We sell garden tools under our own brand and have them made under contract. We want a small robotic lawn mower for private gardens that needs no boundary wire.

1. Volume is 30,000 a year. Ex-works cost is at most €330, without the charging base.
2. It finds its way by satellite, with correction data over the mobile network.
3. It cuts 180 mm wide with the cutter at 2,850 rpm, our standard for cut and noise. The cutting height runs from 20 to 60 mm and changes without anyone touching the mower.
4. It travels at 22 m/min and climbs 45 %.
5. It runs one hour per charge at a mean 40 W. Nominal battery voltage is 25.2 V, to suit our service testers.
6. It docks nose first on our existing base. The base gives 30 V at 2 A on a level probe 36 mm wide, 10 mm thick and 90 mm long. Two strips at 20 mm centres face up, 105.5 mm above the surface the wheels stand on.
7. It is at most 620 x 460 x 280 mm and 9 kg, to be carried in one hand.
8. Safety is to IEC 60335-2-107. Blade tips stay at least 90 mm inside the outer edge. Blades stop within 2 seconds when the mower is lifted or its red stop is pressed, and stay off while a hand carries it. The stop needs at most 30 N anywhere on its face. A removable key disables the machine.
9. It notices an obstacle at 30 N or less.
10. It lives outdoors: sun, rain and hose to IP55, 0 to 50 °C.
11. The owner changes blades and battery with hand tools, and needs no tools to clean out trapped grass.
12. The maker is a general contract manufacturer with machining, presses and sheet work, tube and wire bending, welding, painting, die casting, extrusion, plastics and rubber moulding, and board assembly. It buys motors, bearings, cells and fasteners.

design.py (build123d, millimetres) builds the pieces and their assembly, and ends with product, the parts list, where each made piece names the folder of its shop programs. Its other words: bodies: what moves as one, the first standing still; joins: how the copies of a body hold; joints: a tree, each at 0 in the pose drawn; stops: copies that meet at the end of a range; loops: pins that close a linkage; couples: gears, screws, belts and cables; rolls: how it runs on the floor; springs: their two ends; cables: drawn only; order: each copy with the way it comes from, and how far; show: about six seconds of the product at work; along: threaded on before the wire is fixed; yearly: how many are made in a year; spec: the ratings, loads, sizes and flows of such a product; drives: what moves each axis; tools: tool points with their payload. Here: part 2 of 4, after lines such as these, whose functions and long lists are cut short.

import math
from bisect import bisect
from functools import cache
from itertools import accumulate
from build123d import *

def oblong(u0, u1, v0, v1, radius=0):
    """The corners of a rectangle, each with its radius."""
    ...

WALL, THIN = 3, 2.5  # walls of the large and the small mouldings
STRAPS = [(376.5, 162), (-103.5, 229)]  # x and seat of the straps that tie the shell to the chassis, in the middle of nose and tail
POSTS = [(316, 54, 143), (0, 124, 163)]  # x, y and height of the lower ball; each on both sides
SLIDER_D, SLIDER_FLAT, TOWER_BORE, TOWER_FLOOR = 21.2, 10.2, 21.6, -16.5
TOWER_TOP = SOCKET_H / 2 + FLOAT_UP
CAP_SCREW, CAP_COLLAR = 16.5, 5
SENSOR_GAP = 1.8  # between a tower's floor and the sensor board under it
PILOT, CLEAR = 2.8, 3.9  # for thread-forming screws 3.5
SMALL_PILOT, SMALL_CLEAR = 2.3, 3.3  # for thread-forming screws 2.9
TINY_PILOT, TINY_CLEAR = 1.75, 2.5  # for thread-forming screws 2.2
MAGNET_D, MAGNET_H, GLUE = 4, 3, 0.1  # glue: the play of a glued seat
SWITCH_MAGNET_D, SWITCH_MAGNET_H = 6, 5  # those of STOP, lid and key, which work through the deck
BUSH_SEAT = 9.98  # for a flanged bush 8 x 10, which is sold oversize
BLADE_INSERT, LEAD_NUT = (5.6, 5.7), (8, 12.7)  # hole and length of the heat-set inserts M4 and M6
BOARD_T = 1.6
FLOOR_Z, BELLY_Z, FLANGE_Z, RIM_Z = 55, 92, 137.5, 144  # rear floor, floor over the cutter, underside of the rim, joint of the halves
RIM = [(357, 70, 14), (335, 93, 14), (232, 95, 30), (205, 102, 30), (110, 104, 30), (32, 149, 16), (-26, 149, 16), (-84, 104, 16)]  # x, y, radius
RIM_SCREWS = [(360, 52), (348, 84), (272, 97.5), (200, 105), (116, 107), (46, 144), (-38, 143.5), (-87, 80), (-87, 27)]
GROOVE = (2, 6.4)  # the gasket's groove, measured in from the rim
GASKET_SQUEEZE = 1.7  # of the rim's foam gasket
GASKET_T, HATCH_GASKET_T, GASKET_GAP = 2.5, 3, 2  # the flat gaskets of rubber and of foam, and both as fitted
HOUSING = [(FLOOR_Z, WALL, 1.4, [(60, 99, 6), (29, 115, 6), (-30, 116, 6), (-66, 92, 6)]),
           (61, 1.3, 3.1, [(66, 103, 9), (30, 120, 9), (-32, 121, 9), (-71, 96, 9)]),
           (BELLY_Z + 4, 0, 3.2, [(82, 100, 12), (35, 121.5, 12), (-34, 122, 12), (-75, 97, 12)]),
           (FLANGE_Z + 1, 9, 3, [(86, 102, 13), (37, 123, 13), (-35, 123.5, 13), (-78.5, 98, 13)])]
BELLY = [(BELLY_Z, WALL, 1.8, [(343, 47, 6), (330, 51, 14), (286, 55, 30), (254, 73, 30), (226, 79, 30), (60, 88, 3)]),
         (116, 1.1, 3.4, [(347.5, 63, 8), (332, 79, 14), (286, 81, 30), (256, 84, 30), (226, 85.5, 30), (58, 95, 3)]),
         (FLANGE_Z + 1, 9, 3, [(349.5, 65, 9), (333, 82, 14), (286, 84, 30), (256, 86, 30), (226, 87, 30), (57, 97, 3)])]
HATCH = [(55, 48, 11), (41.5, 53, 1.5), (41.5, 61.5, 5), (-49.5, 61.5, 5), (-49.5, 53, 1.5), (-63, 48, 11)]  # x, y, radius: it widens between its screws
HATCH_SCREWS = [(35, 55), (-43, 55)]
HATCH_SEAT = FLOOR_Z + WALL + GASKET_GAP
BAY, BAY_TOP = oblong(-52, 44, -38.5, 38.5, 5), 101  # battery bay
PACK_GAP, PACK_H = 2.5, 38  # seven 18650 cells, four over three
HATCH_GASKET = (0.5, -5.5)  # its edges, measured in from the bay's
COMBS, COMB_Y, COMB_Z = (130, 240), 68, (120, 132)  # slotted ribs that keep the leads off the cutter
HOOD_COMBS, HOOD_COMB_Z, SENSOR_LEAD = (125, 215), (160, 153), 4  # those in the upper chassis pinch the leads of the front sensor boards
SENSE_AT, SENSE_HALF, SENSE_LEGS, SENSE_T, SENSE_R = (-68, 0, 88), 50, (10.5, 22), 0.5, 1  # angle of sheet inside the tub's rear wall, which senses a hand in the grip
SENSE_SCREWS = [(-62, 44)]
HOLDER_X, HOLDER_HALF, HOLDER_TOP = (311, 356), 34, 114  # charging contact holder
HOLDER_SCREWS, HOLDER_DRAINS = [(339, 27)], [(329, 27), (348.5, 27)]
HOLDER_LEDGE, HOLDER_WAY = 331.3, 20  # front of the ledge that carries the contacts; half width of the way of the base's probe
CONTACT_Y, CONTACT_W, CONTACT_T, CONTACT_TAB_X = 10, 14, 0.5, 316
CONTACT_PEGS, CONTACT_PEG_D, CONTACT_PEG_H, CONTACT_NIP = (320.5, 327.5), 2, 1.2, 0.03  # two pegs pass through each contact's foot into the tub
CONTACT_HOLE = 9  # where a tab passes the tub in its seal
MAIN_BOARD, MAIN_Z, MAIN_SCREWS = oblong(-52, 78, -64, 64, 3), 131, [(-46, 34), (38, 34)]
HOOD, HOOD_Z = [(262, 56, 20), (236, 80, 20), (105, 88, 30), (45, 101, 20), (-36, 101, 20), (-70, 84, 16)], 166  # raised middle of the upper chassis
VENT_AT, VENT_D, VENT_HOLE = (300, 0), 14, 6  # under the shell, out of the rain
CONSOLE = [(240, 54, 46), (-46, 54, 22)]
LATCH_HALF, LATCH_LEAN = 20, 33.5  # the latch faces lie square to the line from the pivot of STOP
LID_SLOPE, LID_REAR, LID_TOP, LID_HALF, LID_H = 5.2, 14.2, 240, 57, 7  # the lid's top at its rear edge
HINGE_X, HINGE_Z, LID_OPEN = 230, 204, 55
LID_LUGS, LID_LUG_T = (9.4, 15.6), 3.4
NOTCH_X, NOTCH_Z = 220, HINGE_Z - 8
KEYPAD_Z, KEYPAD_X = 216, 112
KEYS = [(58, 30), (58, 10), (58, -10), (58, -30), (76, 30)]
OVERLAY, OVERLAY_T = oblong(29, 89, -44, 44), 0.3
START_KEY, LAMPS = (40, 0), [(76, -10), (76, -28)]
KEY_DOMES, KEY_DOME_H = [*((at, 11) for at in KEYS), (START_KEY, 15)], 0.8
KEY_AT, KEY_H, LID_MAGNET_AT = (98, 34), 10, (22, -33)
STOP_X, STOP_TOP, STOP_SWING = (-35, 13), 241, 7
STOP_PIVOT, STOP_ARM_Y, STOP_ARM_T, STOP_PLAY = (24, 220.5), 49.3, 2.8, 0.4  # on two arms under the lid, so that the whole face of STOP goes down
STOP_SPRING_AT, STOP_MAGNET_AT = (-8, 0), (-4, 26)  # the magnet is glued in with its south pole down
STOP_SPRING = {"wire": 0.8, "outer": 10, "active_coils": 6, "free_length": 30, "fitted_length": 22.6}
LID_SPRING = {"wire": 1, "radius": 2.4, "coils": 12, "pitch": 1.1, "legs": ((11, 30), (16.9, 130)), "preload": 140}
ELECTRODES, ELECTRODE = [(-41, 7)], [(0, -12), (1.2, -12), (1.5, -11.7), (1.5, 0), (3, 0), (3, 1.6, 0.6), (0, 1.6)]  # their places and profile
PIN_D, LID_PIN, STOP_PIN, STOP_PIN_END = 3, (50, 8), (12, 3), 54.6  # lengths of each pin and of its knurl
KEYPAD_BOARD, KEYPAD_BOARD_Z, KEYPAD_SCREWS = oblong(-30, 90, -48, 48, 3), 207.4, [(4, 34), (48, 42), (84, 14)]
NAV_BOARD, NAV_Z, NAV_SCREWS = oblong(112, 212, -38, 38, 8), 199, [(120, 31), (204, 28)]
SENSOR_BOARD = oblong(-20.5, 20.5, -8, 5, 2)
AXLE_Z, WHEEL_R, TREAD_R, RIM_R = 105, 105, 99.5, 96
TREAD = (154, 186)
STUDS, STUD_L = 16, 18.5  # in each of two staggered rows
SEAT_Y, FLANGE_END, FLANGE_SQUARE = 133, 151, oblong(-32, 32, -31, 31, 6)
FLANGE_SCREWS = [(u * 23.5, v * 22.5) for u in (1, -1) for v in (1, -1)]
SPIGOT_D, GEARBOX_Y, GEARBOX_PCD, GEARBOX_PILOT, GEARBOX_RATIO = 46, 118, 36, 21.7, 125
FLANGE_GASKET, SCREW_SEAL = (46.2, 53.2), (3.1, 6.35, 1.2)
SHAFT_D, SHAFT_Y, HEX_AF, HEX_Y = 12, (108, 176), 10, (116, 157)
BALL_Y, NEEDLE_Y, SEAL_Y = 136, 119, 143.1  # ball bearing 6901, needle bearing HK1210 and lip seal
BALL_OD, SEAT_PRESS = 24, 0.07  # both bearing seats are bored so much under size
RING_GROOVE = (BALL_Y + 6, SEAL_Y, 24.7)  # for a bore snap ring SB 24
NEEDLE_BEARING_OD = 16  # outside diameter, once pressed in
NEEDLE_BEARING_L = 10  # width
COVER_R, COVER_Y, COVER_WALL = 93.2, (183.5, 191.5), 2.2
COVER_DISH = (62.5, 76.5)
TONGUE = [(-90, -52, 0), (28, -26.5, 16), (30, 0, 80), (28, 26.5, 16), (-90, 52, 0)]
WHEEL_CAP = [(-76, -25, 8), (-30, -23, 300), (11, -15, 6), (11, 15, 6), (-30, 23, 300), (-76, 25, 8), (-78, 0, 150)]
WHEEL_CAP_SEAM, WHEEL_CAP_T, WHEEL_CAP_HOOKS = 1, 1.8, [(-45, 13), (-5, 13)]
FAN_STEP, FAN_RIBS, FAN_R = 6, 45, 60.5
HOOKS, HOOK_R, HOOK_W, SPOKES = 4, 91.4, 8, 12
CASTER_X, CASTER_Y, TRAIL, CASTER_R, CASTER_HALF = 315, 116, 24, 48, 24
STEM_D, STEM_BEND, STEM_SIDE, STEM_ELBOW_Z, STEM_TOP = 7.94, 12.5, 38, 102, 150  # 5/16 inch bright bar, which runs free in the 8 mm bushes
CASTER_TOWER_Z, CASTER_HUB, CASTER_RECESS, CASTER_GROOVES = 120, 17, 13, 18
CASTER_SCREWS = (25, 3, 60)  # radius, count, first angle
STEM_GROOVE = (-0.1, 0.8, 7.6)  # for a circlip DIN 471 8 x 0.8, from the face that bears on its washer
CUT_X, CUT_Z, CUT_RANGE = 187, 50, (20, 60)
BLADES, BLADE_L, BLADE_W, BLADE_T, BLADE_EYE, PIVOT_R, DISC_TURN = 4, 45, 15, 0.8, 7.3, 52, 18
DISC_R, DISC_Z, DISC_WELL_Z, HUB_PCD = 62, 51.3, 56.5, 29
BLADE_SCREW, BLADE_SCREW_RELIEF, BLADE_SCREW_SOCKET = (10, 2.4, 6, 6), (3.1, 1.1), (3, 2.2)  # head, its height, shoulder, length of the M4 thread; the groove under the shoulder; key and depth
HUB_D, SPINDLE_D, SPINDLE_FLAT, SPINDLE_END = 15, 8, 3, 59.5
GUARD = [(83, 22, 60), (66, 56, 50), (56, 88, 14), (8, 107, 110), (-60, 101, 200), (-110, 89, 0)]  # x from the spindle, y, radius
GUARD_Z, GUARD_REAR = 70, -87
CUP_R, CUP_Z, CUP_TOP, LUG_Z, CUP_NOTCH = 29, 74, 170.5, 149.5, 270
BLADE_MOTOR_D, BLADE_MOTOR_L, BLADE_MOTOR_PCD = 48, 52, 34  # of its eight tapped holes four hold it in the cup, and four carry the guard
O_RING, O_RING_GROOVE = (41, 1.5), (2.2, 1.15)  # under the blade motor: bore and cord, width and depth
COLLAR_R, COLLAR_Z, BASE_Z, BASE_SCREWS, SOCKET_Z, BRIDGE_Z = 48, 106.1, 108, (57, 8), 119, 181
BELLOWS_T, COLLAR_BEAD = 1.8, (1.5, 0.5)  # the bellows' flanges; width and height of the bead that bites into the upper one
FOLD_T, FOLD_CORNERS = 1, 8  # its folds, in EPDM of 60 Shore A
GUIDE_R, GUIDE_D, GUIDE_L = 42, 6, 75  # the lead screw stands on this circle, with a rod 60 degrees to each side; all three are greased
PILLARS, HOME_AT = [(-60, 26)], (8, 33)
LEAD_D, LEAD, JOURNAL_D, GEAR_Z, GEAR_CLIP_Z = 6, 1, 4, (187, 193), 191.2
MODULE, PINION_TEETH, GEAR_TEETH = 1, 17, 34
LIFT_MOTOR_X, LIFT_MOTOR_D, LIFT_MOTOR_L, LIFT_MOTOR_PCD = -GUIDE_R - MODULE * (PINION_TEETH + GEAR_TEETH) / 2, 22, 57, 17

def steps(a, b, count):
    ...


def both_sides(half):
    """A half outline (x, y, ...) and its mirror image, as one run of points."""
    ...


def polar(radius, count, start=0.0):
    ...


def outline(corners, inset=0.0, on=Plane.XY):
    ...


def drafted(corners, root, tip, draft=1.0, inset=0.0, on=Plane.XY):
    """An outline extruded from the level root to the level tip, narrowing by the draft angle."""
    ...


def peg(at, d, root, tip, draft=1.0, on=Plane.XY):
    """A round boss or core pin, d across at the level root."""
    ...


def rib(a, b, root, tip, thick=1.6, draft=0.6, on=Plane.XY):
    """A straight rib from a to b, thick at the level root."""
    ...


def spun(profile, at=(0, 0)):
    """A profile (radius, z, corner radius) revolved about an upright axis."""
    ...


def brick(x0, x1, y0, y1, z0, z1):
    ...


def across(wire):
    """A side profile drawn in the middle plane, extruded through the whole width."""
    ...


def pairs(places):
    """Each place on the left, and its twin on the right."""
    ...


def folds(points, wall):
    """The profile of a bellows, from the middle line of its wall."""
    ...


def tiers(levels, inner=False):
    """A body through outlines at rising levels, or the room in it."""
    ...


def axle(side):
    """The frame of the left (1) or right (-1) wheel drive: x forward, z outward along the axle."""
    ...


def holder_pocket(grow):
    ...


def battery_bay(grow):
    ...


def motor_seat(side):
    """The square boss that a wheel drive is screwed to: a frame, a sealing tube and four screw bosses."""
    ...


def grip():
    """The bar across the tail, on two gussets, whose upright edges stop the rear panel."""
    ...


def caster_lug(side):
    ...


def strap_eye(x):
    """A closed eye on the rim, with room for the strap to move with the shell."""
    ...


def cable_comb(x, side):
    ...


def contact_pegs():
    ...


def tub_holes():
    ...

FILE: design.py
def make_tub():
    rim, shelf, land, (bead, bite) = both_sides(RIM), FLANGE_Z + WALL, COLLAR_R + WALL / 2, COLLAR_BEAD
    with BuildPart() as room:
        add([tiers(HOUSING, True), tiers(BELLY, True)])
        add([*battery_bay(WALL), holder_pocket(WALL)], mode=Mode.SUBTRACT)
        add(peg((CUT_X, 0), 2 * COLLAR_R + 6, COLLAR_Z, BELLY_Z, -1), mode=Mode.SUBTRACT)
        add(spun([(land - bead / 2 - 0.2, COLLAR_Z), (land + bead / 2 + 0.2, COLLAR_Z), (land + bead / 2, COLLAR_Z + bite), (land - bead / 2, COLLAR_Z + bite)], (CUT_X, 0)), mode=Mode.SUBTRACT)
        add([peg((CUT_X + x, y), 7.4, BASE_Z, BELLY_Z, -1) for x, y in polar(*BASE_SCREWS)], mode=Mode.SUBTRACT)
        add([peg(at, 7.4, HATCH_SEAT + 14, FLOOR_Z, -1) for at in pairs(HATCH_SCREWS)], mode=Mode.SUBTRACT)
        add([peg(at, 7.4, HOLDER_TOP + 14, HOLDER_TOP, -1) for at in pairs(HOLDER_SCREWS)], mode=Mode.SUBTRACT)
        add([peg(at, 6.8, MAIN_Z, BAY_TOP + 1, -0.7) for at in pairs(MAIN_SCREWS)], mode=Mode.SUBTRACT)
        add([peg(at, 5.8, SENSE_AT[2], FLOOR_Z, -0.6) for at in pairs(SENSE_SCREWS)], mode=Mode.SUBTRACT)
        add([rib((x, -100), (x, 100), BELLY_Z + 8, BELLY_Z, 1.5, -1) for x in (100, 262)], mode=Mode.SUBTRACT)
        add([cable_comb(x, side) for x in COMBS for side in (1, -1)], mode=Mode.SUBTRACT)
    with BuildPart() as tub:
        add([tiers(HOUSING), tiers(BELLY)])
        add([motor_seat(1), motor_seat(-1), grip(), caster_lug(1), caster_lug(-1), *(strap_eye(x) for x, _ in STRAPS)])
        add(drafted(rim, FLANGE_Z, RIM_Z, 1))
        add(drafted(rim, shelf, RIM_Z + 1, -1, GROOVE[1] + 2.2), mode=Mode.SUBTRACT)
        add([peg(at, 9.4, FLANGE_Z, RIM_Z, 1) for at in pairs(RIM_SCREWS)])
        add(drafted(rim, shelf, RIM_Z + 1, -1, GROOVE[0]) - drafted(rim, shelf, RIM_Z + 1, 1, GROOVE[1]), mode=Mode.SUBTRACT)
        add(room.part & (brick(-90, 360, -150, 150, 50, shelf) + drafted(rim, shelf, RIM_Z + 2, 0, GROOVE[1] + 3)), mode=Mode.SUBTRACT)
        add([*battery_bay(0), holder_pocket(0), peg((CUT_X, 0), 2 * COLLAR_R, COLLAR_Z + 1, BELLY_Z - 1, -1),
             *(peg((0, 0), SPIGOT_D + 0.6, 116, SEAT_Y, -0.7, axle(side)) for side in (1, -1)),
             *(drafted(oblong(-30, 30, side * 119, side * (SEAT_Y - WALL), 1.5), FLANGE_Z - 1.9, RIM_Z, -1) for side in (1, -1))], mode=Mode.SUBTRACT)
        add(tub_holes(), mode=Mode.SUBTRACT)
    return tub.part


def make_rim_gasket():
    """Drawn free; groove and upper chassis squeeze it by a third."""
    rim, middle = both_sides(RIM), sum(GROOVE) / 2
    with BuildPart() as gasket:
        add(drafted(rim, FLANGE_Z + WALL, RIM_Z + GASKET_SQUEEZE, 2, middle - 1.9))
        add(drafted(rim, FLANGE_Z + WALL, RIM_Z + GASKET_SQUEEZE, -2, middle + 1.9), mode=Mode.SUBTRACT)
    return gasket.part


def make_grip_electrode():
    """Its flange lies on z = 0, and its plate hangs at x = 0."""
    (flange, plate), t = SENSE_LEGS, SENSE_T
    with BuildPart() as electrode:
        add(drafted([(0, t, SENSE_R + t), (0, -plate), (t, -plate), (t, 0, SENSE_R), (flange, 0), (flange, t)], -SENSE_HALF, SENSE_HALF, 0, on=Plane.XZ))
        add([peg((x - SENSE_AT[0], y), SMALL_CLEAR, 0, t, 0) for x, y in pairs(SENSE_SCREWS)], mode=Mode.SUBTRACT)
    return electrode.part


def make_battery_hatch():
    plan, inside = both_sides(HATCH), FLOOR_Z + WALL
    with BuildPart() as hatch:
        add(drafted(plan, HATCH_SEAT, FLOOR_Z, 1))
        add(drafted(plan, inside, HATCH_SEAT + 1, -1, 2), mode=Mode.SUBTRACT)
        add([peg(at, 10.5, inside, HATCH_SEAT, 0) for at in pairs(HATCH_SCREWS)])
        add(drafted(BAY, inside, inside + 9, 1, 0.5) - drafted(BAY, inside, inside + 9, -1, PACK_GAP - 0.2))  # cradle of the battery, which also sets the gasket
        add([peg(at, CLEAR, FLOOR_Z, HATCH_SEAT, 0) for at in pairs(HATCH_SCREWS)], mode=Mode.SUBTRACT)
        add([peg(at, 7.4, FLOOR_Z, FLOOR_Z + 1, 0) for at in pairs(HATCH_SCREWS)], mode=Mode.SUBTRACT)
        add(drafted(oblong(13, 19, -58, -55.5, 1), FLOOR_Z, HATCH_SEAT, 0), mode=Mode.SUBTRACT)  # drain
    return hatch.part


def make_hatch_gasket():
    with BuildPart() as gasket:
        with BuildSketch():
            add(Face(outline(BAY, HATCH_GASKET[1])))
            add(Face(outline(BAY, HATCH_GASKET[0])), mode=Mode.SUBTRACT)
        extrude(amount=HATCH_GASKET_T)
    return gasket.part


def make_contact_holder():
    (rear, front), low, way = HOLDER_X, BELLY_Z - 2, HOLDER_WAY
    floor, ledge = low + THIN, HOLDER_TOP - CONTACT_T + CONTACT_NIP
    with BuildPart() as core:
        add(drafted(oblong(rear - 2, front - THIN, THIN - HOLDER_HALF, HOLDER_HALF - THIN, 1.5), floor, HOLDER_TOP + 1, -1, 0.5))
        add([drafted(oblong(x, front + 9, -half, half, 2), floor, HOLDER_TOP + 1, 1) for x, half in ((CONTACT_TAB_X, way - 0.4), (HOLDER_LEDGE - 1.5, way + THIN))], mode=Mode.SUBTRACT)
        add([peg(at, 10.6, floor, HOLDER_TOP + 1, 1) for at in pairs(HOLDER_SCREWS)], mode=Mode.SUBTRACT)
    with BuildPart() as holder:
        add(drafted(oblong(rear, front, -HOLDER_HALF, HOLDER_HALF, 4), low, HOLDER_TOP, 1))
        add(core.part, mode=Mode.SUBTRACT)
        add(drafted(oblong(HOLDER_LEDGE + 0.4, front + 9, 0.4 - way, way - 0.4, 2), floor, HOLDER_TOP + 1, -1), mode=Mode.SUBTRACT)
        add([brick(rear, HOLDER_LEDGE + 1, y - CONTACT_W / 2 - 0.2, y + CONTACT_W / 2 + 0.2, ledge, HOLDER_TOP + 1) for y in (CONTACT_Y, -CONTACT_Y)], mode=Mode.SUBTRACT)
        add([peg(at, CONTACT_PEG_D, ledge, HOLDER_TOP + CONTACT_PEG_H, 1) for at in contact_pegs()])
        add(drafted(oblong(CONTACT_TAB_X + THIN, HOLDER_LEDGE - 2, -17, 17, 1), low, ledge - THIN, 1), mode=Mode.SUBTRACT)
        add(drafted(both_sides([(343, 19, 1), (332.5, 14, 4)]), low, floor, 0), mode=Mode.SUBTRACT)  # dirt falls through here
        add(drafted(both_sides([(351.5, 21.5, 0.5), (342, 18, 0.5)]), low, low + 0.8, 20), mode=Mode.SUBTRACT)
        add([peg(at, CLEAR, low, floor, 0) for at in pairs(HOLDER_SCREWS + HOLDER_DRAINS)], mode=Mode.SUBTRACT)
        add([peg(at, 4.8, floor, HOLDER_TOP, -1) for at in pairs(HOLDER_SCREWS)], mode=Mode.SUBTRACT)
    return holder.part


CONTACT_BENDS = [(13, 35), (15, -70)]  # straight length before each bend of the spring arm, and its angle downward
CONTACT_R, CONTACT_TIP, CONTACT_SLIT = 1.2, 7, 1  # a slit parts the arm into two fingers
CONTACT_TAB, CONTACT_DETENT = (4.8, 11), (1.4, 3.3)  # tab 4.8 x 0.5 to IEC 61210; its detent hole, and how far that lies from the tip
CONTACT_FOOT_X = CONTACT_TAB_X + 1 + CONTACT_R + CONTACT_T / 2


def make_charging_contact():
    """Its foot lies on z = 0 from x = 0 on; the tab rises behind it."""
    middle, (detent, down) = CONTACT_R + CONTACT_T / 2, CONTACT_DETENT
    with BuildPart() as contact:
        for width, runs, start in ((CONTACT_W, [*CONTACT_BENDS, (CONTACT_TIP, 0)], 0), (CONTACT_TAB[0], [(1, 90), (CONTACT_TAB[1], 0)], 180)):
            here, way, edges = Vector(0, 0, CONTACT_T / 2), Vector(1, 0, 0).rotate(Axis.Y, start), []
            for length, angle in runs:
                edges.append(Edge.make_line(here, here := here + way * length))
                if angle:
                    chord = way.rotate(Axis.Y, angle / 2) * (2 * middle * math.sin(math.radians(abs(angle) / 2)))
                    edges.append(Edge.make_tangent_arc(here, way, here := here + chord))
                    way = way.rotate(Axis.Y, angle)
            with BuildSketch(Plane.YZ):
                with Locations((0, CONTACT_T / 2)):
                    Rectangle(width, CONTACT_T)
            sweep(path=Wire(edges))
        add([peg((x - CONTACT_FOOT_X, 0), CONTACT_PEG_D + 0.1, 0, CONTACT_T, 0) for x in CONTACT_PEGS], mode=Mode.SUBTRACT)
        add(brick(CONTACT_BENDS[0][0] - 0.6, 50, -CONTACT_SLIT / 2, CONTACT_SLIT / 2, -20, 1), mode=Mode.SUBTRACT)
        add(peg((0, here.Z - down), detent, -4, 0, 0, Plane.YZ), mode=Mode.SUBTRACT)
    return contact.part


def make_contact_seal():
    """A plug that is pushed over the tab into the tub; its flange lies on z = 0."""
    r = CONTACT_HOLE / 2
    with BuildPart() as seal:
        add(spun([(0, 1.5), (r + 1.3, 1.5, 0.5), (r + 1.5, 0), (r + 0.6, 0), (r + 0.55, -1), (r - 0.2, -1.7), (0, -1.7)]))
        add(drafted(oblong(-CONTACT_T / 2, CONTACT_T / 2, -CONTACT_TAB[0] / 2, CONTACT_TAB[0] / 2), -2, 2, 0, 0.04), mode=Mode.SUBTRACT)
    return seal.part


# ---------------------------------------------------------------- upper chassis and console
def lid_plane(below=0.0):
    """The sloping plane of the lid's top, or one so far below it."""
    return Plane((LID_REAR, 0, LID_TOP), (1, 0, 0), (0, 0, 1)).rotated((0, LID_SLOPE, 0)).offset(-below)


def upper_body(wall):
    """The raised middle and the console on it; for a wall, the room in them."""
    with BuildPart() as console:
        add(drafted(both_sides(CONSOLE), 245, RIM_Z - 2 * wall, -1.5, wall))
        split(bisect_by=lid_plane(LID_H + 0.5 + wall), keep=Keep.BOTTOM)
        add(drafted(oblong(0, KEYPAD_X - wall, -51.6, 51.6, 4), KEYPAD_Z - wall, 245, -1, -wall * 2 if wall else 0), mode=Mode.SUBTRACT)
        add(drafted(oblong(-60, LID_REAR + 1.4, -70, 70), KEYPAD_Z - wall, 245, -1, -wall), mode=Mode.SUBTRACT)
        add(drafted(oblong(NOTCH_X, 260, -70, 70), NOTCH_Z - wall, 245, -2, -wall), mode=Mode.SUBTRACT)
    with BuildPart() as body:
        add(drafted(both_sides(HOOD), RIM_Z - 2 * wall, HOOD_Z - wall, 8, wall * 0.72))
        fillet(body.edges().group_by(Axis.Z)[-1], 6 - wall)
        add(console.part)
    return body.part


def tower(x, y, z):
    """The tube of a shell support, between two screw bosses; they carry its cap above, and its sensor board below."""
    with BuildPart() as tube:
        add([peg((x, y), TOWER_BORE + 2 * THIN, RIM_Z + 1, end, 0.6) for end in (z + TOWER_TOP, z + TOWER_FLOOR - THIN)])
        add([peg((x + way * CAP_SCREW, y), 8, RIM_Z + 1, end, 0.6) for way in (1, -1) for end in (z + TOWER_TOP, sensor_z(z) + BOARD_T)])
    return tube.part


def tower_holes(x, y, z):
    pilots = [peg((x + way * CAP_SCREW, y), SMALL_PILOT, end, end + deep, 0) for way in (1, -1) for end, deep in ((z + TOWER_TOP, -12), (sensor_z(z), 16))]
    return [peg((x, y), TOWER_BORE - 0.1, z + TOWER_FLOOR, z + TOWER_TOP, -0.5), *pilots]


def hood_comb(x, side):
    (seat, mouth), y, half = HOOD_COMB_Z, side * COMB_Y, SENSOR_LEAD / 2 - 0.15
    return rib((x, y - 6), (x, y + 6), mouth, HOOD_Z, 1.4, -0.6) - drafted(oblong(x - 3, x + 3, y - half, y + half), seat, mouth - 1, -0.6)


def upper_holes():
    return [*(peg(at, PILOT + 0.1, RIM_Z, RIM_Z + 10.5, 0.55) for at in pairs(RIM_SCREWS)),
            peg((HINGE_X, HINGE_Z), PIN_D - 0.05, -30, 30, 0, Plane.XZ), peg(STOP_PIVOT, PIN_D - 0.05, -60, 60, 0, Plane.XZ),
            *(peg(at, TINY_PILOT, KEYPAD_BOARD_Z, KEYPAD_Z - 1.2, 0) for at in pairs(KEYPAD_SCREWS)),
            *(peg((x, y), SMALL_PILOT, NAV_Z, NAV_Z + (18 if x < 150 else 11), 0) for x, y in pairs(NAV_SCREWS)),
            *(peg(at, 9, KEYPAD_Z, KEYPAD_Z - WALL, 0) for at in (*KEYS, START_KEY)),
            *(peg(at, 4, KEYPAD_Z, KEYPAD_Z - WALL, 0) for at in LAMPS),
            *(peg(at, 3 + GLUE, KEYPAD_Z, KEYPAD_Z - 7, 0) for at in pairs(ELECTRODES)),
            peg(KEY_AT, 10.2, KEYPAD_Z - 8, KEYPAD_Z, -1), peg(VENT_AT, VENT_HOLE, RIM_Z + WALL, RIM_Z, 0)]


def make_upper_chassis():
    rim, top, ear = both_sides(RIM), RIM_Z + WALL, STOP_ARM_Y - STOP_ARM_T / 2 - STOP_PLAY
    with BuildPart() as room:
        add(upper_body(WALL))
        add([peg(at, 5, KEYPAD_BOARD_Z + BOARD_T, KEYPAD_Z, -1) for at in pairs(KEYPAD_SCREWS)], mode=Mode.SUBTRACT)
        add([peg(at, 5.8, NAV_Z + BOARD_T, 235, -0.7) for at in pairs(NAV_SCREWS)], mode=Mode.SUBTRACT)
        add([peg(KEY_AT, 14.4, KEYPAD_Z - 10, KEYPAD_Z, -1), *(peg(at, 7, KEYPAD_Z - 7, KEYPAD_Z, -1) for at in pairs(ELECTRODES))], mode=Mode.SUBTRACT)
        add([hood_comb(x, side) for x in HOOD_COMBS for side in (1, -1)], mode=Mode.SUBTRACT)
    with BuildPart() as upper:
        add(drafted(rim, RIM_Z, top, 0))
        add(upper_body(0))
        add(drafted(rim, RIM_Z, RIM_Z - 3, 0, GROOVE[1] + 2.6) - drafted(rim, RIM_Z, RIM_Z - 3, 0, GROOVE[1] + 4.4))  # spigot in the tub's rim
        add(room.part, mode=Mode.SUBTRACT)
        add([boss for at in pairs(RIM_SCREWS) for boss in (peg(at, 9.4, RIM_Z, top, 0), peg(at, 7.6, top, RIM_Z + 12.5, 1))])
        add([tower(*post) for post in pairs(POSTS)])
        add([*(rib((258, y), (350, y), top - 1, top + 6, 1.8, 1) for y in (-24, 24)), peg(STOP_SPRING_AT, 8, KEYPAD_Z - 1, KEYPAD_Z + 2, 3),
             *(drafted(oblong(NOTCH_X - 3, HINGE_X + 5, side * 18, side * 22), NOTCH_Z - 1, HINGE_Z + 4.5, 1) for side in (1, -1)),
             *(drafted(oblong(STOP_PIVOT[0] - 4.5, STOP_PIVOT[0] + 4.5, side * (ear - 4.2), side * ear), KEYPAD_Z - 1, STOP_PIVOT[1] + 4.5, 1) for side in (1, -1))])
        add([hole for post in pairs(POSTS) for hole in tower_holes(*post)], mode=Mode.SUBTRACT)
        add(upper_holes(), mode=Mode.SUBTRACT)
    return upper.part


def sensor_z(pivot):
    """The underside of the sensor board below a post."""
    return pivot + TOWER_FLOOR - THIN - SENSOR_GAP - BOARD_T


def lid_frame():
    """The lid is drawn about its hinge, with z square to its top."""
    return Plane((HINGE_X, 0, HINGE_Z)).rotated((0, LID_SLOPE, 0))


LID_TONGUE = [(-0.3, -LID_H), (-2.3, -3.2), (-2.3, -2.7), (0.7, -0.3), (2, -0.3), (2, -LID_H)]  # from the lid's rear edge: lead-in, tip, and the face that STOP holds down


def magnet_boss(at, low, ceiling):
    """A tube that hangs from a ceiling, with the seat of a switch's magnet in its mouth."""
    return peg(at, SWITCH_MAGNET_D + 2.6, low, ceiling + 1, -0.7) - [peg(at, SWITCH_MAGNET_D + GLUE, low, low + SWITCH_MAGNET_H, 0), peg(at, SWITCH_MAGNET_D - 0.7, low, ceiling + 1, 0.6)]

def make_lid():
    rear, _, top = lid_frame().to_local_coords(Vector(LID_REAR, 0, LID_TOP))
    plan = [(rear + 0.4, -LID_HALF, 5), (13, -LID_HALF, 45), (13, LID_HALF, 45), (rear + 0.4, LID_HALF, 5)]
    heel = Vector(10, 0).rotate(Axis.Z, LID_OPEN + LID_SLOPE - math.degrees(math.asin((HINGE_Z - NOTCH_Z) / 10)))
    magnet, key = (lid_frame().to_local_coords(Vector(*at, KEYPAD_Z + z)) for at, z in ((LID_MAGNET_AT, 3), (KEY_AT, KEY_H + 0.8)))
    with BuildPart() as lid:
        add(drafted([(rear - 20, -LID_HALF, 10), *plan[1:3], (rear - 20, LID_HALF, 10)], top - LID_H, top, 3))
        fillet(lid.edges().group_by(Axis.Z)[-1], 4)
        add(drafted(oblong(rear - 30, rear + 0.3, -70, 70), top - LID_H - 1, top + 1, -3), mode=Mode.SUBTRACT)
        with BuildPart(mode=Mode.SUBTRACT) as room:
            add(drafted(plan, top - LID_H - 1, top - 2.4, 3, 2.3))
            fillet(room.edges().group_by(Axis.Z)[-1], 1.6)
        add(across(outline([(rear + u, top + z) for u, z in LID_TONGUE], on=Plane.XZ)) & drafted(oblong(rear - 5, rear + 5, -LATCH_HALF, LATCH_HALF), top - LID_H, top, 2))
        lug = [(-10, top - 1), (-5.5, -4.5, 4), (4, -4.5, 4), (heel.X, heel.Y), (heel.X + 0.3, top - 1)]
        for y in (side * y for y in LID_LUGS for side in (1, -1)):  # hinge lugs, whose heels stop the open lid, each with a rib
            add(across(outline(lug, on=Plane.XZ)) & drafted(oblong(-20, 20, y - LID_LUG_T / 2, y + LID_LUG_T / 2), top, -6, 0.7))
            add(rib((rear + 2, y), (-4, y), top - 1, top - LID_H + 0.2, 1.9))
        add(peg((0, 0), PIN_D + 0.2, -20, 20, 0, Plane.XZ), mode=Mode.SUBTRACT)
        add(rib((key.X, key.Y - 5), (key.X, key.Y + 5), top - 1, key.Z, 1.6))  # keeps the safety key down
        add(magnet_boss((magnet.X, magnet.Y), magnet.Z, top - 2.4))
    return lid.part


def stop_edge():
    """The button's lower edge: the toes of its arms stand on the deck ahead of the pivot, and its skirt meets the deck at the rear when pressed."""
    rear, (x, z), swing = STOP_X[0], STOP_PIVOT, math.radians(STOP_SWING)
    rise = (z - KEYPAD_Z) * (1 - 1 / math.cos(swing)) + (x - rear) * math.tan(swing)
    return [(rear, KEYPAD_Z + rise), (x - 4, KEYPAD_Z + 1), (x + 5, KEYPAD_Z + 0.8), (x + 6, KEYPAD_Z)]


def under_stop():
    edge = stop_edge()
    return across(outline([(-200, edge[0][1]), *edge, (200, KEYPAD_Z), (200, 100), (-200, 100)], on=Plane.XZ))


def ahead_of_stop():
    return drafted(oblong(STOP_X[1], 200, -200, 200), STOP_TOP + 0.5, KEYPAD_Z - 1, 3)


def make_stop_button():
    (rear, front), ceiling, (x, z) = STOP_X, STOP_TOP - 2.4, STOP_PIVOT
    plan = [(rear, -LID_HALF + 0.5, 22), (60, -LID_HALF + 0.5, 22), (60, LID_HALF - 0.5, 22), (rear, LID_HALF - 0.5, 22)]
    hook = [(front - 2.7, ceiling + 1), (front - 2.5, ceiling - 2.55 * math.tan(math.radians(LATCH_LEAN))), (front + 0.05, ceiling), (front + 0.5, ceiling), (front + 0.5, ceiling + 1)]
    arm = across(outline([(front, KEYPAD_Z - 1), (x + 8.5, KEYPAD_Z - 1), (x + 8.2, z + 2, 2), (front, z + 9.5)], on=Plane.XZ)) & ahead_of_stop()
    with BuildPart() as button:
        add(drafted(plan, KEYPAD_Z - 1, STOP_TOP, 1.5))
        fillet(button.edges().group_by(Axis.Z)[-1], 4)
        with BuildPart(mode=Mode.SUBTRACT) as room:
            add(drafted(plan, KEYPAD_Z - 2, ceiling, 1.5, 2.3))
            fillet(room.edges().group_by(Axis.Z)[-1], 1.7)
        add(drafted(hook, -LATCH_HALF - 2, LATCH_HALF + 2, 0, on=Plane.XZ))
        add([rib((rear + 22, y), (front + 2, y), ceiling + 1, KEYPAD_Z, 2.3) for y in (STOP_ARM_Y, -STOP_ARM_Y)])
        add(ahead_of_stop(), mode=Mode.SUBTRACT)
        add([arm & rib((front, y), (x + 10, y), KEYPAD_Z - 1, ceiling, STOP_ARM_T) for y in (STOP_ARM_Y, -STOP_ARM_Y)])
        add([under_stop(), peg(STOP_PIVOT, PIN_D + 0.2, -70, 70, 0, Plane.XZ)], mode=Mode.SUBTRACT)
        add(peg(STOP_SPRING_AT, 8, ceiling + 1, ceiling - 3, 3) - peg(STOP_SPRING_AT, 5, ceiling - 3, ceiling, 3))
        add(magnet_boss(STOP_MAGNET_AT, KEYPAD_Z + 4.5, ceiling))
    return button.part


def make_stop_spring():
    """Drawn as the room that its coils take."""
    with BuildPart() as spring:
        add(spun(oblong(STOP_SPRING["outer"] / 2 - STOP_SPRING["wire"], STOP_SPRING["outer"] / 2, 0, STOP_SPRING["fitted_length"])))
    return spring.part


def make_safety_key():
    with BuildPart() as key:
        add([peg((0, 0), 16, 0, 2, 0), peg((0, 0), 10, 0, -7.5, 1)])
        add(drafted(oblong(-7.5, 7.5, -1.3, 1.3, 1), 2, KEY_H, 1.5))
        add([peg((0, 0), SWITCH_MAGNET_D + 2 * GLUE, -7.5, SWITCH_MAGNET_H - 7.5, 0.55), peg((0, 0), SWITCH_MAGNET_D - 1, -7.5, -0.5, 1)], mode=Mode.SUBTRACT)
    return key.part


def make_rain_electrode():
    with BuildPart() as pin:
        add(spun(ELECTRODE))
    return pin.part


def board(plan, holes, d):
    with BuildPart() as bare:
        with BuildSketch():
            add(Face(outline(plan)))
            with Locations(*holes):
                Circle(d / 2, mode=Mode.SUBTRACT)
        extrude(amount=BOARD_T)
    return bare.part


def make_main_board():
    return board(MAIN_BOARD, pairs(MAIN_SCREWS), CLEAR)


def make_navigation_board():
    return board(NAV_BOARD, pairs(NAV_SCREWS), SMALL_CLEAR)


def make_keypad_board():
    return board(KEYPAD_BOARD, pairs(KEYPAD_SCREWS), TINY_CLEAR)


def make_sensor_board():
    return board(SENSOR_BOARD, [(CAP_SCREW, 0), (-CAP_SCREW, 0)], SMALL_CLEAR)


# ---------------------------------------------------------------- wheel drives, drawn along z in the axle's frame
def hexagon(across_flats):
    return polar(across_flats / math.sqrt(3), 6)


def make_motor_flange():
    face, small, large = SEAT_Y + 3, (NEEDLE_BEARING_OD - SEAT_PRESS) / 2, (BALL_OD - SEAT_PRESS) / 2
    (g0, g1, groove), pilot = RING_GROOVE, (GEARBOX_PILOT - 0.05) / 2
    with BuildPart() as flange:
        add(drafted(FLANGE_SQUARE, SEAT_Y, FLANGE_END, 1))
        add(drafted(FLANGE_SQUARE, face, FLANGE_END + 1, -1, THIN), mode=Mode.SUBTRACT)
        add(peg((0, 0), 29, face, FLANGE_END, 0.7))
        add(spun([(0, HEX_Y[0]), (pilot - 0.3, HEX_Y[0]), (pilot, HEX_Y[0] + 0.3), (pilot, GEARBOX_Y + 0.2), (pilot + 0.25, SEAT_Y), (0, SEAT_Y)]))  # its land has no draft, and centres the gearbox
        add([rib(a, b, face, FLANGE_END - 1, 2) for a, b in zip(polar(13, 4), polar(30, 4))])
        add(peg((0, 0), SPIGOT_D, SEAT_Y, GEARBOX_Y, 0.6) - peg((0, 0), SPIGOT_D - 5, SEAT_Y, GEARBOX_Y, -0.6))
        add([peg(at, 7.6, SEAT_Y, GEARBOX_Y, 0.6) for at in polar(GEARBOX_PCD / 2, 4, 45)])
        add(spun([(0, HEX_Y[0]), (small - 1, HEX_Y[0]), (small - 1, NEEDLE_Y), (small, NEEDLE_Y), (small, BALL_Y - 1), (small + 0.4, BALL_Y), (large, BALL_Y),
                  (large, g0), (groove / 2, g0), (groove / 2, g1), (large, g1), (large, FLANGE_END - 1), (large + 0.5, FLANGE_END), (0, FLANGE_END)]), mode=Mode.SUBTRACT)
        add([peg(at, 3.3, face, GEARBOX_Y, -0.6) for at in polar(GEARBOX_PCD / 2, 4, 45)], mode=Mode.SUBTRACT)
        add([peg(at, CLEAR, SEAT_Y, face, 0) for at in FLANGE_SCREWS], mode=Mode.SUBTRACT)
    return flange.part


def make_flange_gasket():
    with BuildPart() as gasket:
        with BuildSketch():
            Circle(FLANGE_GASKET[1] / 2)
            Circle(FLANGE_GASKET[0] / 2, mode=Mode.SUBTRACT)
        extrude(amount=GASKET_T)
    return gasket.part


CLIP_GROOVE = (BALL_Y + 6, BALL_Y + 7.1, 11.5)  # for a circlip DIN 471 12 x 1
COLLAR = (NEEDLE_Y + NEEDLE_BEARING_L + 0.5, 14.5)  # it also keeps the needle bearing in its seat
SHAFT_THREAD = (5, 12, 16)  # M5: depth of the thread and of its hole


def make_wheel_shaft():
    (inner, outer), r, (g0, g1, groove) = SHAFT_Y, SHAFT_D / 2, CLIP_GROOVE
    with BuildPart() as shaft:
        add(spun([(0, inner), (r - 1, inner), (r, inner + 1), (r, COLLAR[0]), (COLLAR[1] / 2, COLLAR[0]), (COLLAR[1] / 2, BALL_Y), (r, BALL_Y), (r, g0), (groove / 2, g0), (groove / 2, g1), (r, g1),
                  (r, outer - 1), (r - 1, outer), (0, outer)]))
        for z0, z1 in ((inner, HEX_Y[0]), (HEX_Y[1], outer)):
            add(peg((0, 0), 20, z0, z1, 0) - drafted(hexagon(HEX_AF), z0, z1, 0), mode=Mode.SUBTRACT)
        d, deep, hole = SHAFT_THREAD
        add([peg((0, 0), d, outer, outer - deep, 0), peg((0, 0), 4.2, outer, outer - hole, 0)], mode=Mode.SUBTRACT)
    return shaft.part


def make_wheel_body():
    (inner, outer), middle, end = TREAD, sum(TREAD) / 2, SHAFT_Y[1]
    with BuildPart() as wheel:
        add(spun([(0, inner), (RIM_R, inner), (RIM_R + 0.8, middle), (RIM_R + 0.2, outer), (COVER_R + 0.7, outer), (COVER_R + 0.3, inner + WALL, 0), (9.2, inner + WALL, 1), (8.6, end + 3, 1), (0, end + 3)]))
        add([rib(a, b, inner + 1, end - 2, 2, 0.7) for a, b in zip(polar(7.5, SPOKES, 15), polar(COVER_R + 1.2, SPOKES, 15))])
        add([rib(a, b, inner + 1, COVER_Y[0], 2.4, 0.7) for a, b in zip(polar(COVER_R - 5, SPOKES, 15), polar(COVER_R + 1.3, SPOKES, 15))])  # the cover rests on these
        add(peg((0, 0), 102, inner + 1, end - 8, 0.7) - peg((0, 0), 98.4, inner + 1, end - 8, -0.7))
        add([drafted(hexagon(HEX_AF + 0.1), HEX_Y[1] + 0.5, end, 0), peg((0, 0), SHAFT_D + 1, inner, HEX_Y[1] + 0.5, 2), peg((0, 0), 5.5, end, end + 3, 0)], mode=Mode.SUBTRACT)
        with PolarLocations(0, HOOKS):
            add(brick(HOOK_R - 3.6, HOOK_R + 0.1, -HOOK_W / 2 - 0.5, HOOK_W / 2 + 0.5, inner, inner + WALL), mode=Mode.SUBTRACT)
    return wheel.part


def make_tread():
    (inner, outer), middle = TREAD, sum(TREAD) / 2
    stud = [(TREAD_R - 1, -4.2, 0), (TREAD_R + 1.2, -2.7, 1.5), (WHEEL_R, -1.9, 0.9), (WHEEL_R, 1.9, 0.9), (TREAD_R + 1.2, 2.7, 1.5), (TREAD_R - 1, 4.2, 0)]
    with BuildPart() as tread:
        add(spun([(RIM_R, inner), (TREAD_R - 0.3, inner, 1), (TREAD_R, middle), (TREAD_R - 0.3, outer, 1), (RIM_R + 0.2, outer), (RIM_R + 0.8, middle)]))
        with PolarLocations(0, STUDS):
            add([drafted(stud, middle, end, 0.7) for end in (outer - STUD_L, outer - 0.5)])
        with PolarLocations(0, STUDS, 180 / STUDS):
            add([drafted(stud, middle, end, 0.7) for end in (inner + STUD_L, inner + 0.5)])
    return tread.part


def cover_face(wall):
    low, top = COVER_Y
    return spun([(0, 178), (COVER_R - wall, 178), (COVER_R - wall, low + 2.8 - wall, 0 if wall else 2), (72, top - wall, 80), (0, top - wall)])


def cover_dish(wall):
    """The horseshoe hollow round the tongue."""
    (low, top), (floor, rim) = COVER_Y, COVER_DISH
    slope = math.degrees(math.atan((rim - floor) / (top - low)))
    return peg((0, 0), 2 * floor + 0.55 * wall, low - wall, top + 1, -slope) - drafted(TONGUE, top + 1.5, low - wall - 0.5, -27, 0.8 + 1.12 * wall)


def cover_hook():
    low, catch = COVER_Y[0], TREAD[0] - 0.05
    blade = [(HOOK_R - 2.9, low + 3), (HOOK_R - 2, catch - 3.5), (HOOK_R - 0.6, catch - 3.5), (HOOK_R + 0.7, catch - 0.5), (HOOK_R + 0.7, catch), (HOOK_R, catch), (HOOK_R - 0.2, low + 3)]
    return across(outline(blade, on=Plane.XZ)) & drafted(oblong(80, 100, -HOOK_W / 2, HOOK_W / 2), low + 3, catch - 4, 0.7)


def cap_recess(wall):
    return drafted(WHEEL_CAP, COVER_Y[0], COVER_Y[1] + 1, 0, -wall) - cover_face(WHEEL_CAP_T + wall)


def make_wheel_cover():
    low, seat = COVER_Y[0], COVER_Y[1] - WHEEL_CAP_T
    fan = [rib(*(tuple(Vector(r, 0).rotate(Axis.Z, FAN_STEP * (k - FAN_RIBS // 2)))[:2] for r in (22, FAN_R)), low - 0.5, low + 0.8, 1.9, 18) for k in range(FAN_RIBS)]
    with BuildPart() as room:
        add([cover_face(COVER_WALL), brick(-100, 100, -100, 100, 170, low)])
        add([cover_dish(COVER_WALL), cap_recess(COVER_WALL)], mode=Mode.SUBTRACT)
    with BuildPart() as cover:
        add(cover_face(0))
        add(cover_dish(0).cut(*fan), mode=Mode.SUBTRACT)
        add([room.part, cap_recess(0)], mode=Mode.SUBTRACT)
        add(peg((0, 0), 13, low, seat, 0), mode=Mode.SUBTRACT)  # way to the wheel screw, under the cap
        add([rib((x - 3, side * (y + 0.8)), (x + 3, side * (y + 0.8)), seat - 1, low, 2) for x, y in WHEEL_CAP_HOOKS for side in (1, -1)])  # a catch and a slot for each hook of the cap
        add([drafted(oblong(x - 3.5, x + 3.5, side * (y - 2.1), side * (y + 0.05)), seat, low - 1, -1) for x, y in WHEEL_CAP_HOOKS for side in (1, -1)], mode=Mode.SUBTRACT)
        with PolarLocations(0, HOOKS):
            add(cover_hook())
    return cover.part


def make_wheel_cap():
    catch, root = COVER_Y[0] - 0.05, COVER_Y[1] - 1
    hook = [(-1.3, root), (-1.1, catch - 2.5), (-0.3, catch - 2.5), (0.6, catch - 0.9), (0.6, catch - 0.25), (0.35, catch), (0, catch), (0, root)]  # its bevel lets go when the cap is prised off
    with BuildPart() as cap:
        add(drafted(WHEEL_CAP, COVER_Y[0], COVER_Y[1] + 1, 0, WHEEL_CAP_SEAM))
        add(cover_face(0), mode=Mode.INTERSECT)
        add(cover_face(WHEEL_CAP_T), mode=Mode.SUBTRACT)
        for (x, y), side in ((at, side) for at in WHEEL_CAP_HOOKS for side in (1, -1)):
            add(drafted([(side * (y + u), z) for u, z in hook], x - 4, x + 4, 0, on=Plane.YZ) & drafted(oblong(x - 3.2, x + 3.2, -20, 20), root, catch - 3, 1))
    return cap.part


# ---------------------------------------------------------------- casters
def stem_corners():
    return [(-TRAIL, CASTER_HUB + 5, CASTER_R), (-TRAIL, -STEM_SIDE, CASTER_R), (0, -STEM_SIDE, STEM_ELBOW_Z), (0, 0, STEM_ELBOW_Z), (0, 0, STEM_TOP)]


def stem_clips():
    """Where the four circlips stand, each with z away from its bush: under and over the tub's tower, and at both ends of the hub."""
    ends = [((0, 0, CASTER_TOWER_Z - 2), (0, 0, -1)), ((0, 0, RIM_Z + 2.3), (0, 0, 1)), *(((-TRAIL, way * (CASTER_HUB + 2.2), CASTER_R), (0, way, 0)) for way in (-1, 1))]
    return [Plane(at, (1, 0, 0), way).location for at, way in ends]


def make_caster_stem():
    g0, g1, groove = STEM_GROOVE
    with BuildPart() as stem:
        with BuildLine() as path:
            FilletPolyline(*stem_corners(), radius=STEM_BEND)
        with BuildSketch(Plane(stem_corners()[0], z_dir=(0, -1, 0))):
            Circle(STEM_D / 2)
        sweep(path=path.line)
        chamfer(stem.faces().filter_by(GeomType.PLANE).edges(), 0.5)
        add([spun(oblong(groove / 2, STEM_D, g0, g1)).moved(place) for place in stem_clips()], mode=Mode.SUBTRACT)
    return stem.part


@cache
def caster_half():
    """One shell of a caster wheel, from the middle plane outward."""
    r, half, hub, recess = CASTER_R, CASTER_HALF, CASTER_HUB, CASTER_RECESS
    tread = [(r, 0), (r - 0.7, 11, 60), (r - 3.5, half, 4.5)]
    with BuildPart() as shell:
        add(spun([*tread, (recess, half, 0.5), (recess - 0.1, hub), (BUSH_SEAT / 2, hub), (BUSH_SEAT / 2, hub - 9), (7.4, hub - 9), (7.6, hub - THIN), (recess + 2.1, hub - THIN), (recess + 2.3, half - THIN),
                  (r - 5.6, half - THIN, 2.2), (r - 3.3, 11, 57), (r - 2.6, 0)]))
        grooves = [rib(a, b, -1, half + 1, 1.8, -0.7) for a, b in zip(polar(r - 5, CASTER_GROOVES), polar(r + 1, CASTER_GROOVES))]
        add(Compound(grooves) - spun([(0, -2), (r - 0.9, -2), (r - 1.6, 11, 60), (r - 4.9, half + 2), (0, half + 2)]), mode=Mode.SUBTRACT)
    return shell.part


def make_caster_plain_shell():
    with BuildPart() as shell:
        add(caster_half())
        add([peg(at, 6, 0, CASTER_HALF - 1, -0.7) for at in polar(*CASTER_SCREWS)])
        add([hole for at in polar(*CASTER_SCREWS) for hole in (peg(at, SMALL_PILOT, 0, 8, 0), peg(at, SMALL_PILOT, 8, 14, 1))], mode=Mode.SUBTRACT)
        add([rib(a, b, -3, CASTER_HALF - 2, 1.2, -0.6) & (peg((0, 0), 2 * (CASTER_R - 2.8), -3, 0, 0) + peg((0, 0), 2 * (CASTER_R - 1.5), 0, CASTER_HALF, 8))
             for a, b in zip(polar(CASTER_R - 8, 6, 10), polar(CASTER_R, 6, 10))])  # ribs that centre the other shell
    return shell.part


def make_caster_screw_shell():
    with BuildPart() as shell:
        add(caster_half())
        add([peg(at, 10, 0, CASTER_HALF - 1, -1.5) for at in polar(*CASTER_SCREWS)])
        add([peg(at, 6.4, THIN, CASTER_HALF, -2) for at in polar(*CASTER_SCREWS)], mode=Mode.SUBTRACT)
        add([peg(at, SMALL_CLEAR, 0, THIN, 0) for at in polar(*CASTER_SCREWS)], mode=Mode.SUBTRACT)
    return shell.part


def make_caster_cap():
    """A soft cap over the axle's end, flush with the screw shell."""
    r, top = CASTER_RECESS + 0.15, CASTER_HALF
    with BuildPart() as cap:
        add(spun([(0, top), (r - 0.4, top), (r, top - 0.6), (r - 0.12, CASTER_HUB + 0.8), (r - 0.6, CASTER_HUB), (r - 1.7, CASTER_HUB), (r - 1.9, top - 1.5), (0, top - 1.5)]))
    return cap.part


# ---------------------------------------------------------------- cutter, drawn about the spindle at its true heights
BLADE_BEVEL = 25  # on both long edges


def make_blade():
    tip, run = BLADE_L - BLADE_EYE, BLADE_T / math.tan(math.radians(BLADE_BEVEL))
    with BuildPart() as blade:
        with BuildSketch():
            add(Face(outline(oblong(-BLADE_EYE, tip, -BLADE_W / 2, BLADE_W / 2, 1))))
            Circle(BLADE_SCREW[2] / 2 + 0.1, mode=Mode.SUBTRACT)
        extrude(amount=BLADE_T)
        for side in (1, -1):
            add(drafted([(side * BLADE_W / 2, 0), (side * BLADE_W / 2, BLADE_T), (side * (BLADE_W / 2 - run), BLADE_T)], -BLADE_EYE, tip, 0, on=Plane.YZ), mode=Mode.SUBTRACT)
    return blade.part


def make_blade_disc():
    low, well = DISC_Z, DISC_WELL_Z
    with BuildPart() as disc:
        add(spun([(HUB_D / 2 + 0.05, well), (27, well, 4), (37, low, 8), (DISC_R - 0.6, low, 2.5), (DISC_R, low + 8), (DISC_R - 2.2, low + 8), (DISC_R - 2.8, low + THIN, 0.6), (37.6, low + THIN, 6), (27.6, well + THIN, 6),
                  (HUB_D / 2 + 0.05, well + THIN)]))
        add([peg(at, 2 * BLADE_INSERT[0] + 0.3, low + 1, low + 9, 1) for at in polar(PIVOT_R, BLADES)])
        add([rib(a, b, low + 1.5, low + 6.5, 1.8) for a, b in zip(polar(36, BLADES), polar(DISC_R - 1.5, BLADES))])
        add([peg(at, BLADE_INSERT[0], low, low + 7, 0) for at in polar(PIVOT_R, BLADES)], mode=Mode.SUBTRACT)
        add([peg(at, 4.4, well, well + THIN, 0) for at in polar(HUB_PCD / 2, 4)], mode=Mode.SUBTRACT)
    return disc.part


def d_section(d, flat, root, tip, draft=0.0):
    """A round with one flat, which lies toward +x."""
    return peg((0, 0), d, root, tip, draft) - drafted(oblong(flat, 2 * d, -d, d), root, tip, -draft)


def make_disc_hub():
    seat = DISC_WELL_Z + THIN
    with BuildPart() as hub:
        add([peg((0, 0), HUB_PCD + 9, seat, seat + 3, 3), peg((0, 0), HUB_D, seat, DISC_WELL_Z + 0.2, 0), peg((0, 0), HUB_D - 0.6, seat + 1, CUP_Z - 1, 1.5)])
        add([peg(at, 8.4, seat + 1, seat + 6, 3) for at in polar(HUB_PCD / 2, 4)])
        add([d_section(SPINDLE_D + 0.1, SPINDLE_FLAT + 0.05, SPINDLE_END, CUP_Z, -0.55), peg((0, 0), 4.5, DISC_WELL_Z, SPINDLE_END, 0)], mode=Mode.SUBTRACT)
        add([peg(at, 4, seat, seat + 6, 0) for at in polar(HUB_PCD / 2, 4)], mode=Mode.SUBTRACT)
    return hub.part


def guard_body(wall):
    plan, rim = both_sides(GUARD), CUT_Z - 2
    levels = [(rim - wall, wall - 0.3 * bool(wall)), (GUARD_Z - 4 - 0.45 * wall, 4 + 0.95 * wall), (GUARD_Z + THIN - wall, 12 + 0.35 * wall)]
    return Solid.make_loft([outline(plan, inset, Plane.XY.offset(z)) for z, inset in levels], ruled=True)


def guard_openings():
    """The horseshoe is open behind, and its front lip stands above the blades."""
    return [drafted(oblong(-200, GUARD_REAR - 1, -200, 200), 80, 10, -3), drafted([(40, -66), (58, -84), (100, -84), (100, 84), (58, 84), (40, 66)], GUARD_Z - 6, 40, -8)]


def make_guard():
    top = GUARD_Z + THIN
    with BuildPart() as guard:
        add(guard_body(0))
        add([guard_body(THIN), *guard_openings()], mode=Mode.SUBTRACT)
        add([peg((0, 0), 44.2, top, CUP_Z, 0) - peg((0, 0), 40.6, top, CUP_Z, 0), *(peg(at, 7, top, CUP_Z, 0) for at in polar(BLADE_MOTOR_PCD / 2, 4, 45))])
        add(peg((0, 0), HUB_D + 5, GUARD_Z, GUARD_Z - 3, 2))  # labyrinth round the hub
        add([rib(a, b, GUARD_Z + 1, GUARD_Z - 3.5, 1.8) for a, b in zip(polar(HUB_D / 2 + 1.5, 8, 22.5), polar(DISC_R - 4, 8, 22.5))])
        add([peg((0, 0), HUB_D + 1, top, GUARD_Z - 3, -1.5), *(peg(at, 3.4, GUARD_Z, CUP_Z, 0) for at in polar(BLADE_MOTOR_PCD / 2, 4, 45))], mode=Mode.SUBTRACT)
        add([peg(at, 6.4, GUARD_Z, top, 0) for at in polar(BLADE_MOTOR_PCD / 2, 4)], mode=Mode.SUBTRACT)  # room for the heads of the motor's own screws
    return guard.part


def guides():
    return polar(GUIDE_R, 3)[1:]


def cup_notch():
    """The way of the motor's cable."""
    return rib(*(polar(r, 1, CUP_NOTCH)[0] for r in (CUP_R - 6, CUP_R + 4)), LUG_Z, CUP_TOP + 1, 6, -3)


def make_motor_cup():
    floor, seal, (nut, long) = CUP_Z + 3, sum(O_RING) / 2, LEAD_NUT
    with BuildPart() as cup:
        add(peg((0, 0), 2 * CUP_R, CUP_Z, CUP_TOP, -0.6))
        for at, d, draft in (*((at, 12, 0.6) for at in guides()), ((-GUIDE_R, 0), nut + 7, 3)):
            add([peg(at, d, CUP_TOP, LUG_Z, draft), rib((at[0] * 0.66, at[1] * 0.66), (at[0] * 0.9, at[1] * 0.9), CUP_TOP, LUG_Z, 4)])
        add(peg(HOME_AT, 11, CUP_TOP, CUP_TOP - 4.5, 1))
        add(peg((0, 0), 2 * (CUP_R - THIN), floor, CUP_TOP, -0.6), mode=Mode.SUBTRACT)
        add([peg(at, GUIDE_D + 0.2, LUG_Z, CUP_TOP, 0) for at in guides()], mode=Mode.SUBTRACT)
        add([peg((-GUIDE_R, 0), nut, CUP_TOP - long, CUP_TOP, 0), peg((-GUIDE_R, 0), LEAD_D + 0.3, CUP_TOP - long, LUG_Z, -1)], mode=Mode.SUBTRACT)
        add([cup_notch(), spun(oblong(seal - O_RING_GROOVE[0] / 2, seal + O_RING_GROOVE[0] / 2, floor - O_RING_GROOVE[1], floor))], mode=Mode.SUBTRACT)
        add(peg(HOME_AT, MAGNET_D + GLUE, CUP_TOP, CUP_TOP - MAGNET_H, 0), mode=Mode.SUBTRACT)
        add([peg((0, 0), 20.1, CUP_Z, floor, 0), *(peg(at, 3.4, CUP_Z, floor, 0) for at in polar(BLADE_MOTOR_PCD / 2, 8))], mode=Mode.SUBTRACT)
    return cup.part


def cutter_folds():
    """The bellows' lower flange lies between guard and cup, its upper one between the tub's collar and the guide base."""
    low, high = (GUARD_Z + THIN + CUP_Z) / 2, BASE_Z - BELLOWS_T / 2
    zigzag = [(45 if k % 2 else 33.5, z) for k, z in enumerate(steps(low + 3, high - 4, FOLD_CORNERS))]
    return [(22.5, low), (33.5, low), *zigzag, (45, high), (COLLAR_R + 4, high)]


def make_cutter_bellows():
    (bore, low), (foot, _), *_, (neck, high), (rim, _) = cutter_folds()
    with BuildPart() as bellows:
        add(spun(folds(cutter_folds(), FOLD_T)))
        add([spun(oblong(r0, r1, z - BELLOWS_T / 2, z + BELLOWS_T / 2)) for r0, r1, z in ((bore, foot + FOLD_T / 2, low), (neck - FOLD_T / 2, rim, high))])
    return bellows.part


def make_guide_base():
    top, (screws, count) = BASE_Z + 3, BASE_SCREWS
    with BuildPart() as base:
        with BuildSketch(Plane.XY.offset(BASE_Z)):
            Circle(COLLAR_R + 6)
            add(Face(outline(oblong(-70, -30, -36, 36, 9))))
            with PolarLocations(screws - 4, count):
                SlotCenterToCenter(8, 11)
            Circle(CUP_R + 3, mode=Mode.SUBTRACT)
            with PolarLocations(screws, count):
                Circle(CLEAR / 2, mode=Mode.SUBTRACT)
        extrude(amount=3)
        add([peg((0, 0), 2 * r + 4.6, top, SOCKET_Z - 0.5, 1) - peg((0, 0), 2 * r, top, SOCKET_Z - 0.5, -1) for r in (CUP_R + 3, COLLAR_R + 2)])  # two ribs keep the ring flat on its seal
        add([*(peg(at, 11.4, top, SOCKET_Z, 1) for at in guides()), peg((-GUIDE_R, 0), 9.6, top, SOCKET_Z, 1)])
        add([peg(at, 16, top, BRIDGE_Z, 3.2) for at in pairs(PILLARS)])
        add([peg(at, 11.4, BASE_Z, BRIDGE_Z - 14, 3.2) for at in pairs(PILLARS)], mode=Mode.SUBTRACT)
        add([peg(at, PILOT, BRIDGE_Z, BRIDGE_Z - 11.5, 0) for at in pairs(PILLARS)], mode=Mode.SUBTRACT)
        add([*(peg(at, GUIDE_D + 0.1, SOCKET_Z, top, 0) for at in guides()), peg((-GUIDE_R, 0), JOURNAL_D + 0.2, SOCKET_Z, top, 0)], mode=Mode.SUBTRACT)
    return base.part


def home_screws():
    return [(HOME_AT[0] + side * CAP_SCREW, HOME_AT[1]) for side in (1, -1)]


def make_guide_bridge():
    top = BRIDGE_Z + 3
    with BuildPart() as bridge:
        with BuildSketch(Plane.XY.offset(BRIDGE_Z)):
            add(Face(outline([(-14, 24, 10), (30, 26, 5), (30, 40, 5), *both_sides([(-82, 12, 8), (-66, 34, 8), (-26, 44, 7)])[::-1], (-14, -44, 7)])))
            with Locations(*pairs(PILLARS)):
                Circle(CLEAR / 2, mode=Mode.SUBTRACT)
            with Locations((-GUIDE_R, 0)):
                Circle(JOURNAL_D / 2 + 0.1, mode=Mode.SUBTRACT)
            with Locations((LIFT_MOTOR_X, 0)):
                Circle(6.05, mode=Mode.SUBTRACT)
                with PolarLocations(LIFT_MOTOR_PCD / 2, 4, 45):
                    Circle(1.4, mode=Mode.SUBTRACT)
        extrude(amount=3)
        add([*(peg(at, 11, top, top + 4, 1) for at in guides()), *(peg(at, 6, top, top + 5, 1) for at in home_screws())])
        add([*(peg(at, GUIDE_D + 0.1, BRIDGE_Z, BASE_Z + 3.2 + GUIDE_L, 0) for at in guides()), *(peg(at, SMALL_PILOT, BRIDGE_Z, top + 5, 0) for at in home_screws())], mode=Mode.SUBTRACT)  # the rods are shut in
    return bridge.part


def make_lead_screw():
    r, j, end = LEAD_D / 2, JOURNAL_D / 2, GEAR_Z[1]
    with BuildPart() as screw:
        add(spun([(0, SOCKET_Z - 7), (j - 0.3, SOCKET_Z - 7), (j, SOCKET_Z - 6.7), (j, SOCKET_Z), (r, SOCKET_Z), (r, BRIDGE_Z - 0.3), (j, BRIDGE_Z - 0.3), (j, end - 0.3), (j - 0.3, end), (0, end)]))
        add(brick(j - 0.5, r, -r, r, end - 8, end), mode=Mode.SUBTRACT)
    return screw.part


def spur_gear(teeth, turn):
    """A moulded gear with 20 degree involute teeth, on a hub that is pressed onto a shaft with a flat and kept by a clip."""
    pitch, (low, top) = MODULE * teeth / 2, GEAR_Z
    base, root = pitch * math.cos(math.radians(20)), pitch - 1.25 * MODULE
    involute = lambda r: math.tan(a := math.acos(min(base / r, 1))) - a
    half = lambda r: math.pi / 2 / teeth - 0.08 / pitch + involute(pitch) - involute(r)
    flank = [root, *steps(max(base, root + 0.2), pitch + MODULE, 5)]
    tooth = [(r, -half(r)) for r in flank] + [(r, half(r)) for r in flank[::-1]]
    with BuildPart() as gear:
        with BuildSketch(Plane.XY.offset(low)):
            Polygon(*[Vector(r, 0).rotate(Axis.Z, turn + math.degrees(a) + 360 * k / teeth) for k in range(teeth) for r, a in tooth], align=None)
        extrude(amount=top - low)
        add(peg((0, 0), 2 * root - 3.4, top, low + 2.5, 2) - peg((0, 0), 7.4, low, GEAR_CLIP_Z, 1), mode=Mode.SUBTRACT)
        add(peg((0, 0), 7.6, low, low - 2, 0))
        add(d_section(JOURNAL_D - 0.08, JOURNAL_D / 2 - 0.5, low - 2, top), mode=Mode.SUBTRACT)
    return gear.part


def make_lift_gear():
    return spur_gear(GEAR_TEETH, 180 / GEAR_TEETH)


def make_lift_pinion():
    return spur_gear(PINION_TEETH, 0)

# ---------------------------------------------------------------- small made pieces of wire and film
def lid_spring_path():
    """The wire's middle line about the hinge, which is z: a leg, the coils, a leg."""
    s, ((first, start), (last, end)) = LID_SPRING, LID_SPRING["legs"]
    height = (s["coils"] + (end - start) / 360) * s["pitch"]
    coil = Edge.make_helix(s["pitch"], height, s["radius"]).moved(Location((0, 0, -height / 2), (0, 0, start - 90)))
    return Edge.make_line(coil @ 0 - Vector(first, 0).rotate(Axis.Z, start), coil @ 0), coil, Edge.make_line(coil @ 1, coil @ 1 + Vector(last, 0).rotate(Axis.Z, end))


def make_lid_spring():
    """Its coils are drawn as one ring."""
    first, coil, last = lid_spring_path()
    r, wire = LID_SPRING["radius"], LID_SPRING["wire"]
    with BuildPart() as spring:
        add(spun(oblong(r - wire / 2, r + wire / 2, (coil @ 0).Z - wire / 2 - 0.02, (coil @ 1).Z + wire / 2 + 0.02)))
        add([Solid.make_cylinder(wire / 2 - 0.01, leg.length, Plane(leg @ 0, z_dir=leg % 0)) for leg in (first, last)])
    return spring.part


def overlay_domes(grow):
    return [peg(at, d + 2 * grow, 0, KEY_DOME_H + grow, 35) for at, d in KEY_DOMES]


def make_keypad_overlay():
    with BuildPart() as overlay:
        add([drafted(OVERLAY, 0, OVERLAY_T, 0), *overlay_domes(OVERLAY_T)])
        add(overlay_domes(0), mode=Mode.SUBTRACT)
    return overlay.part
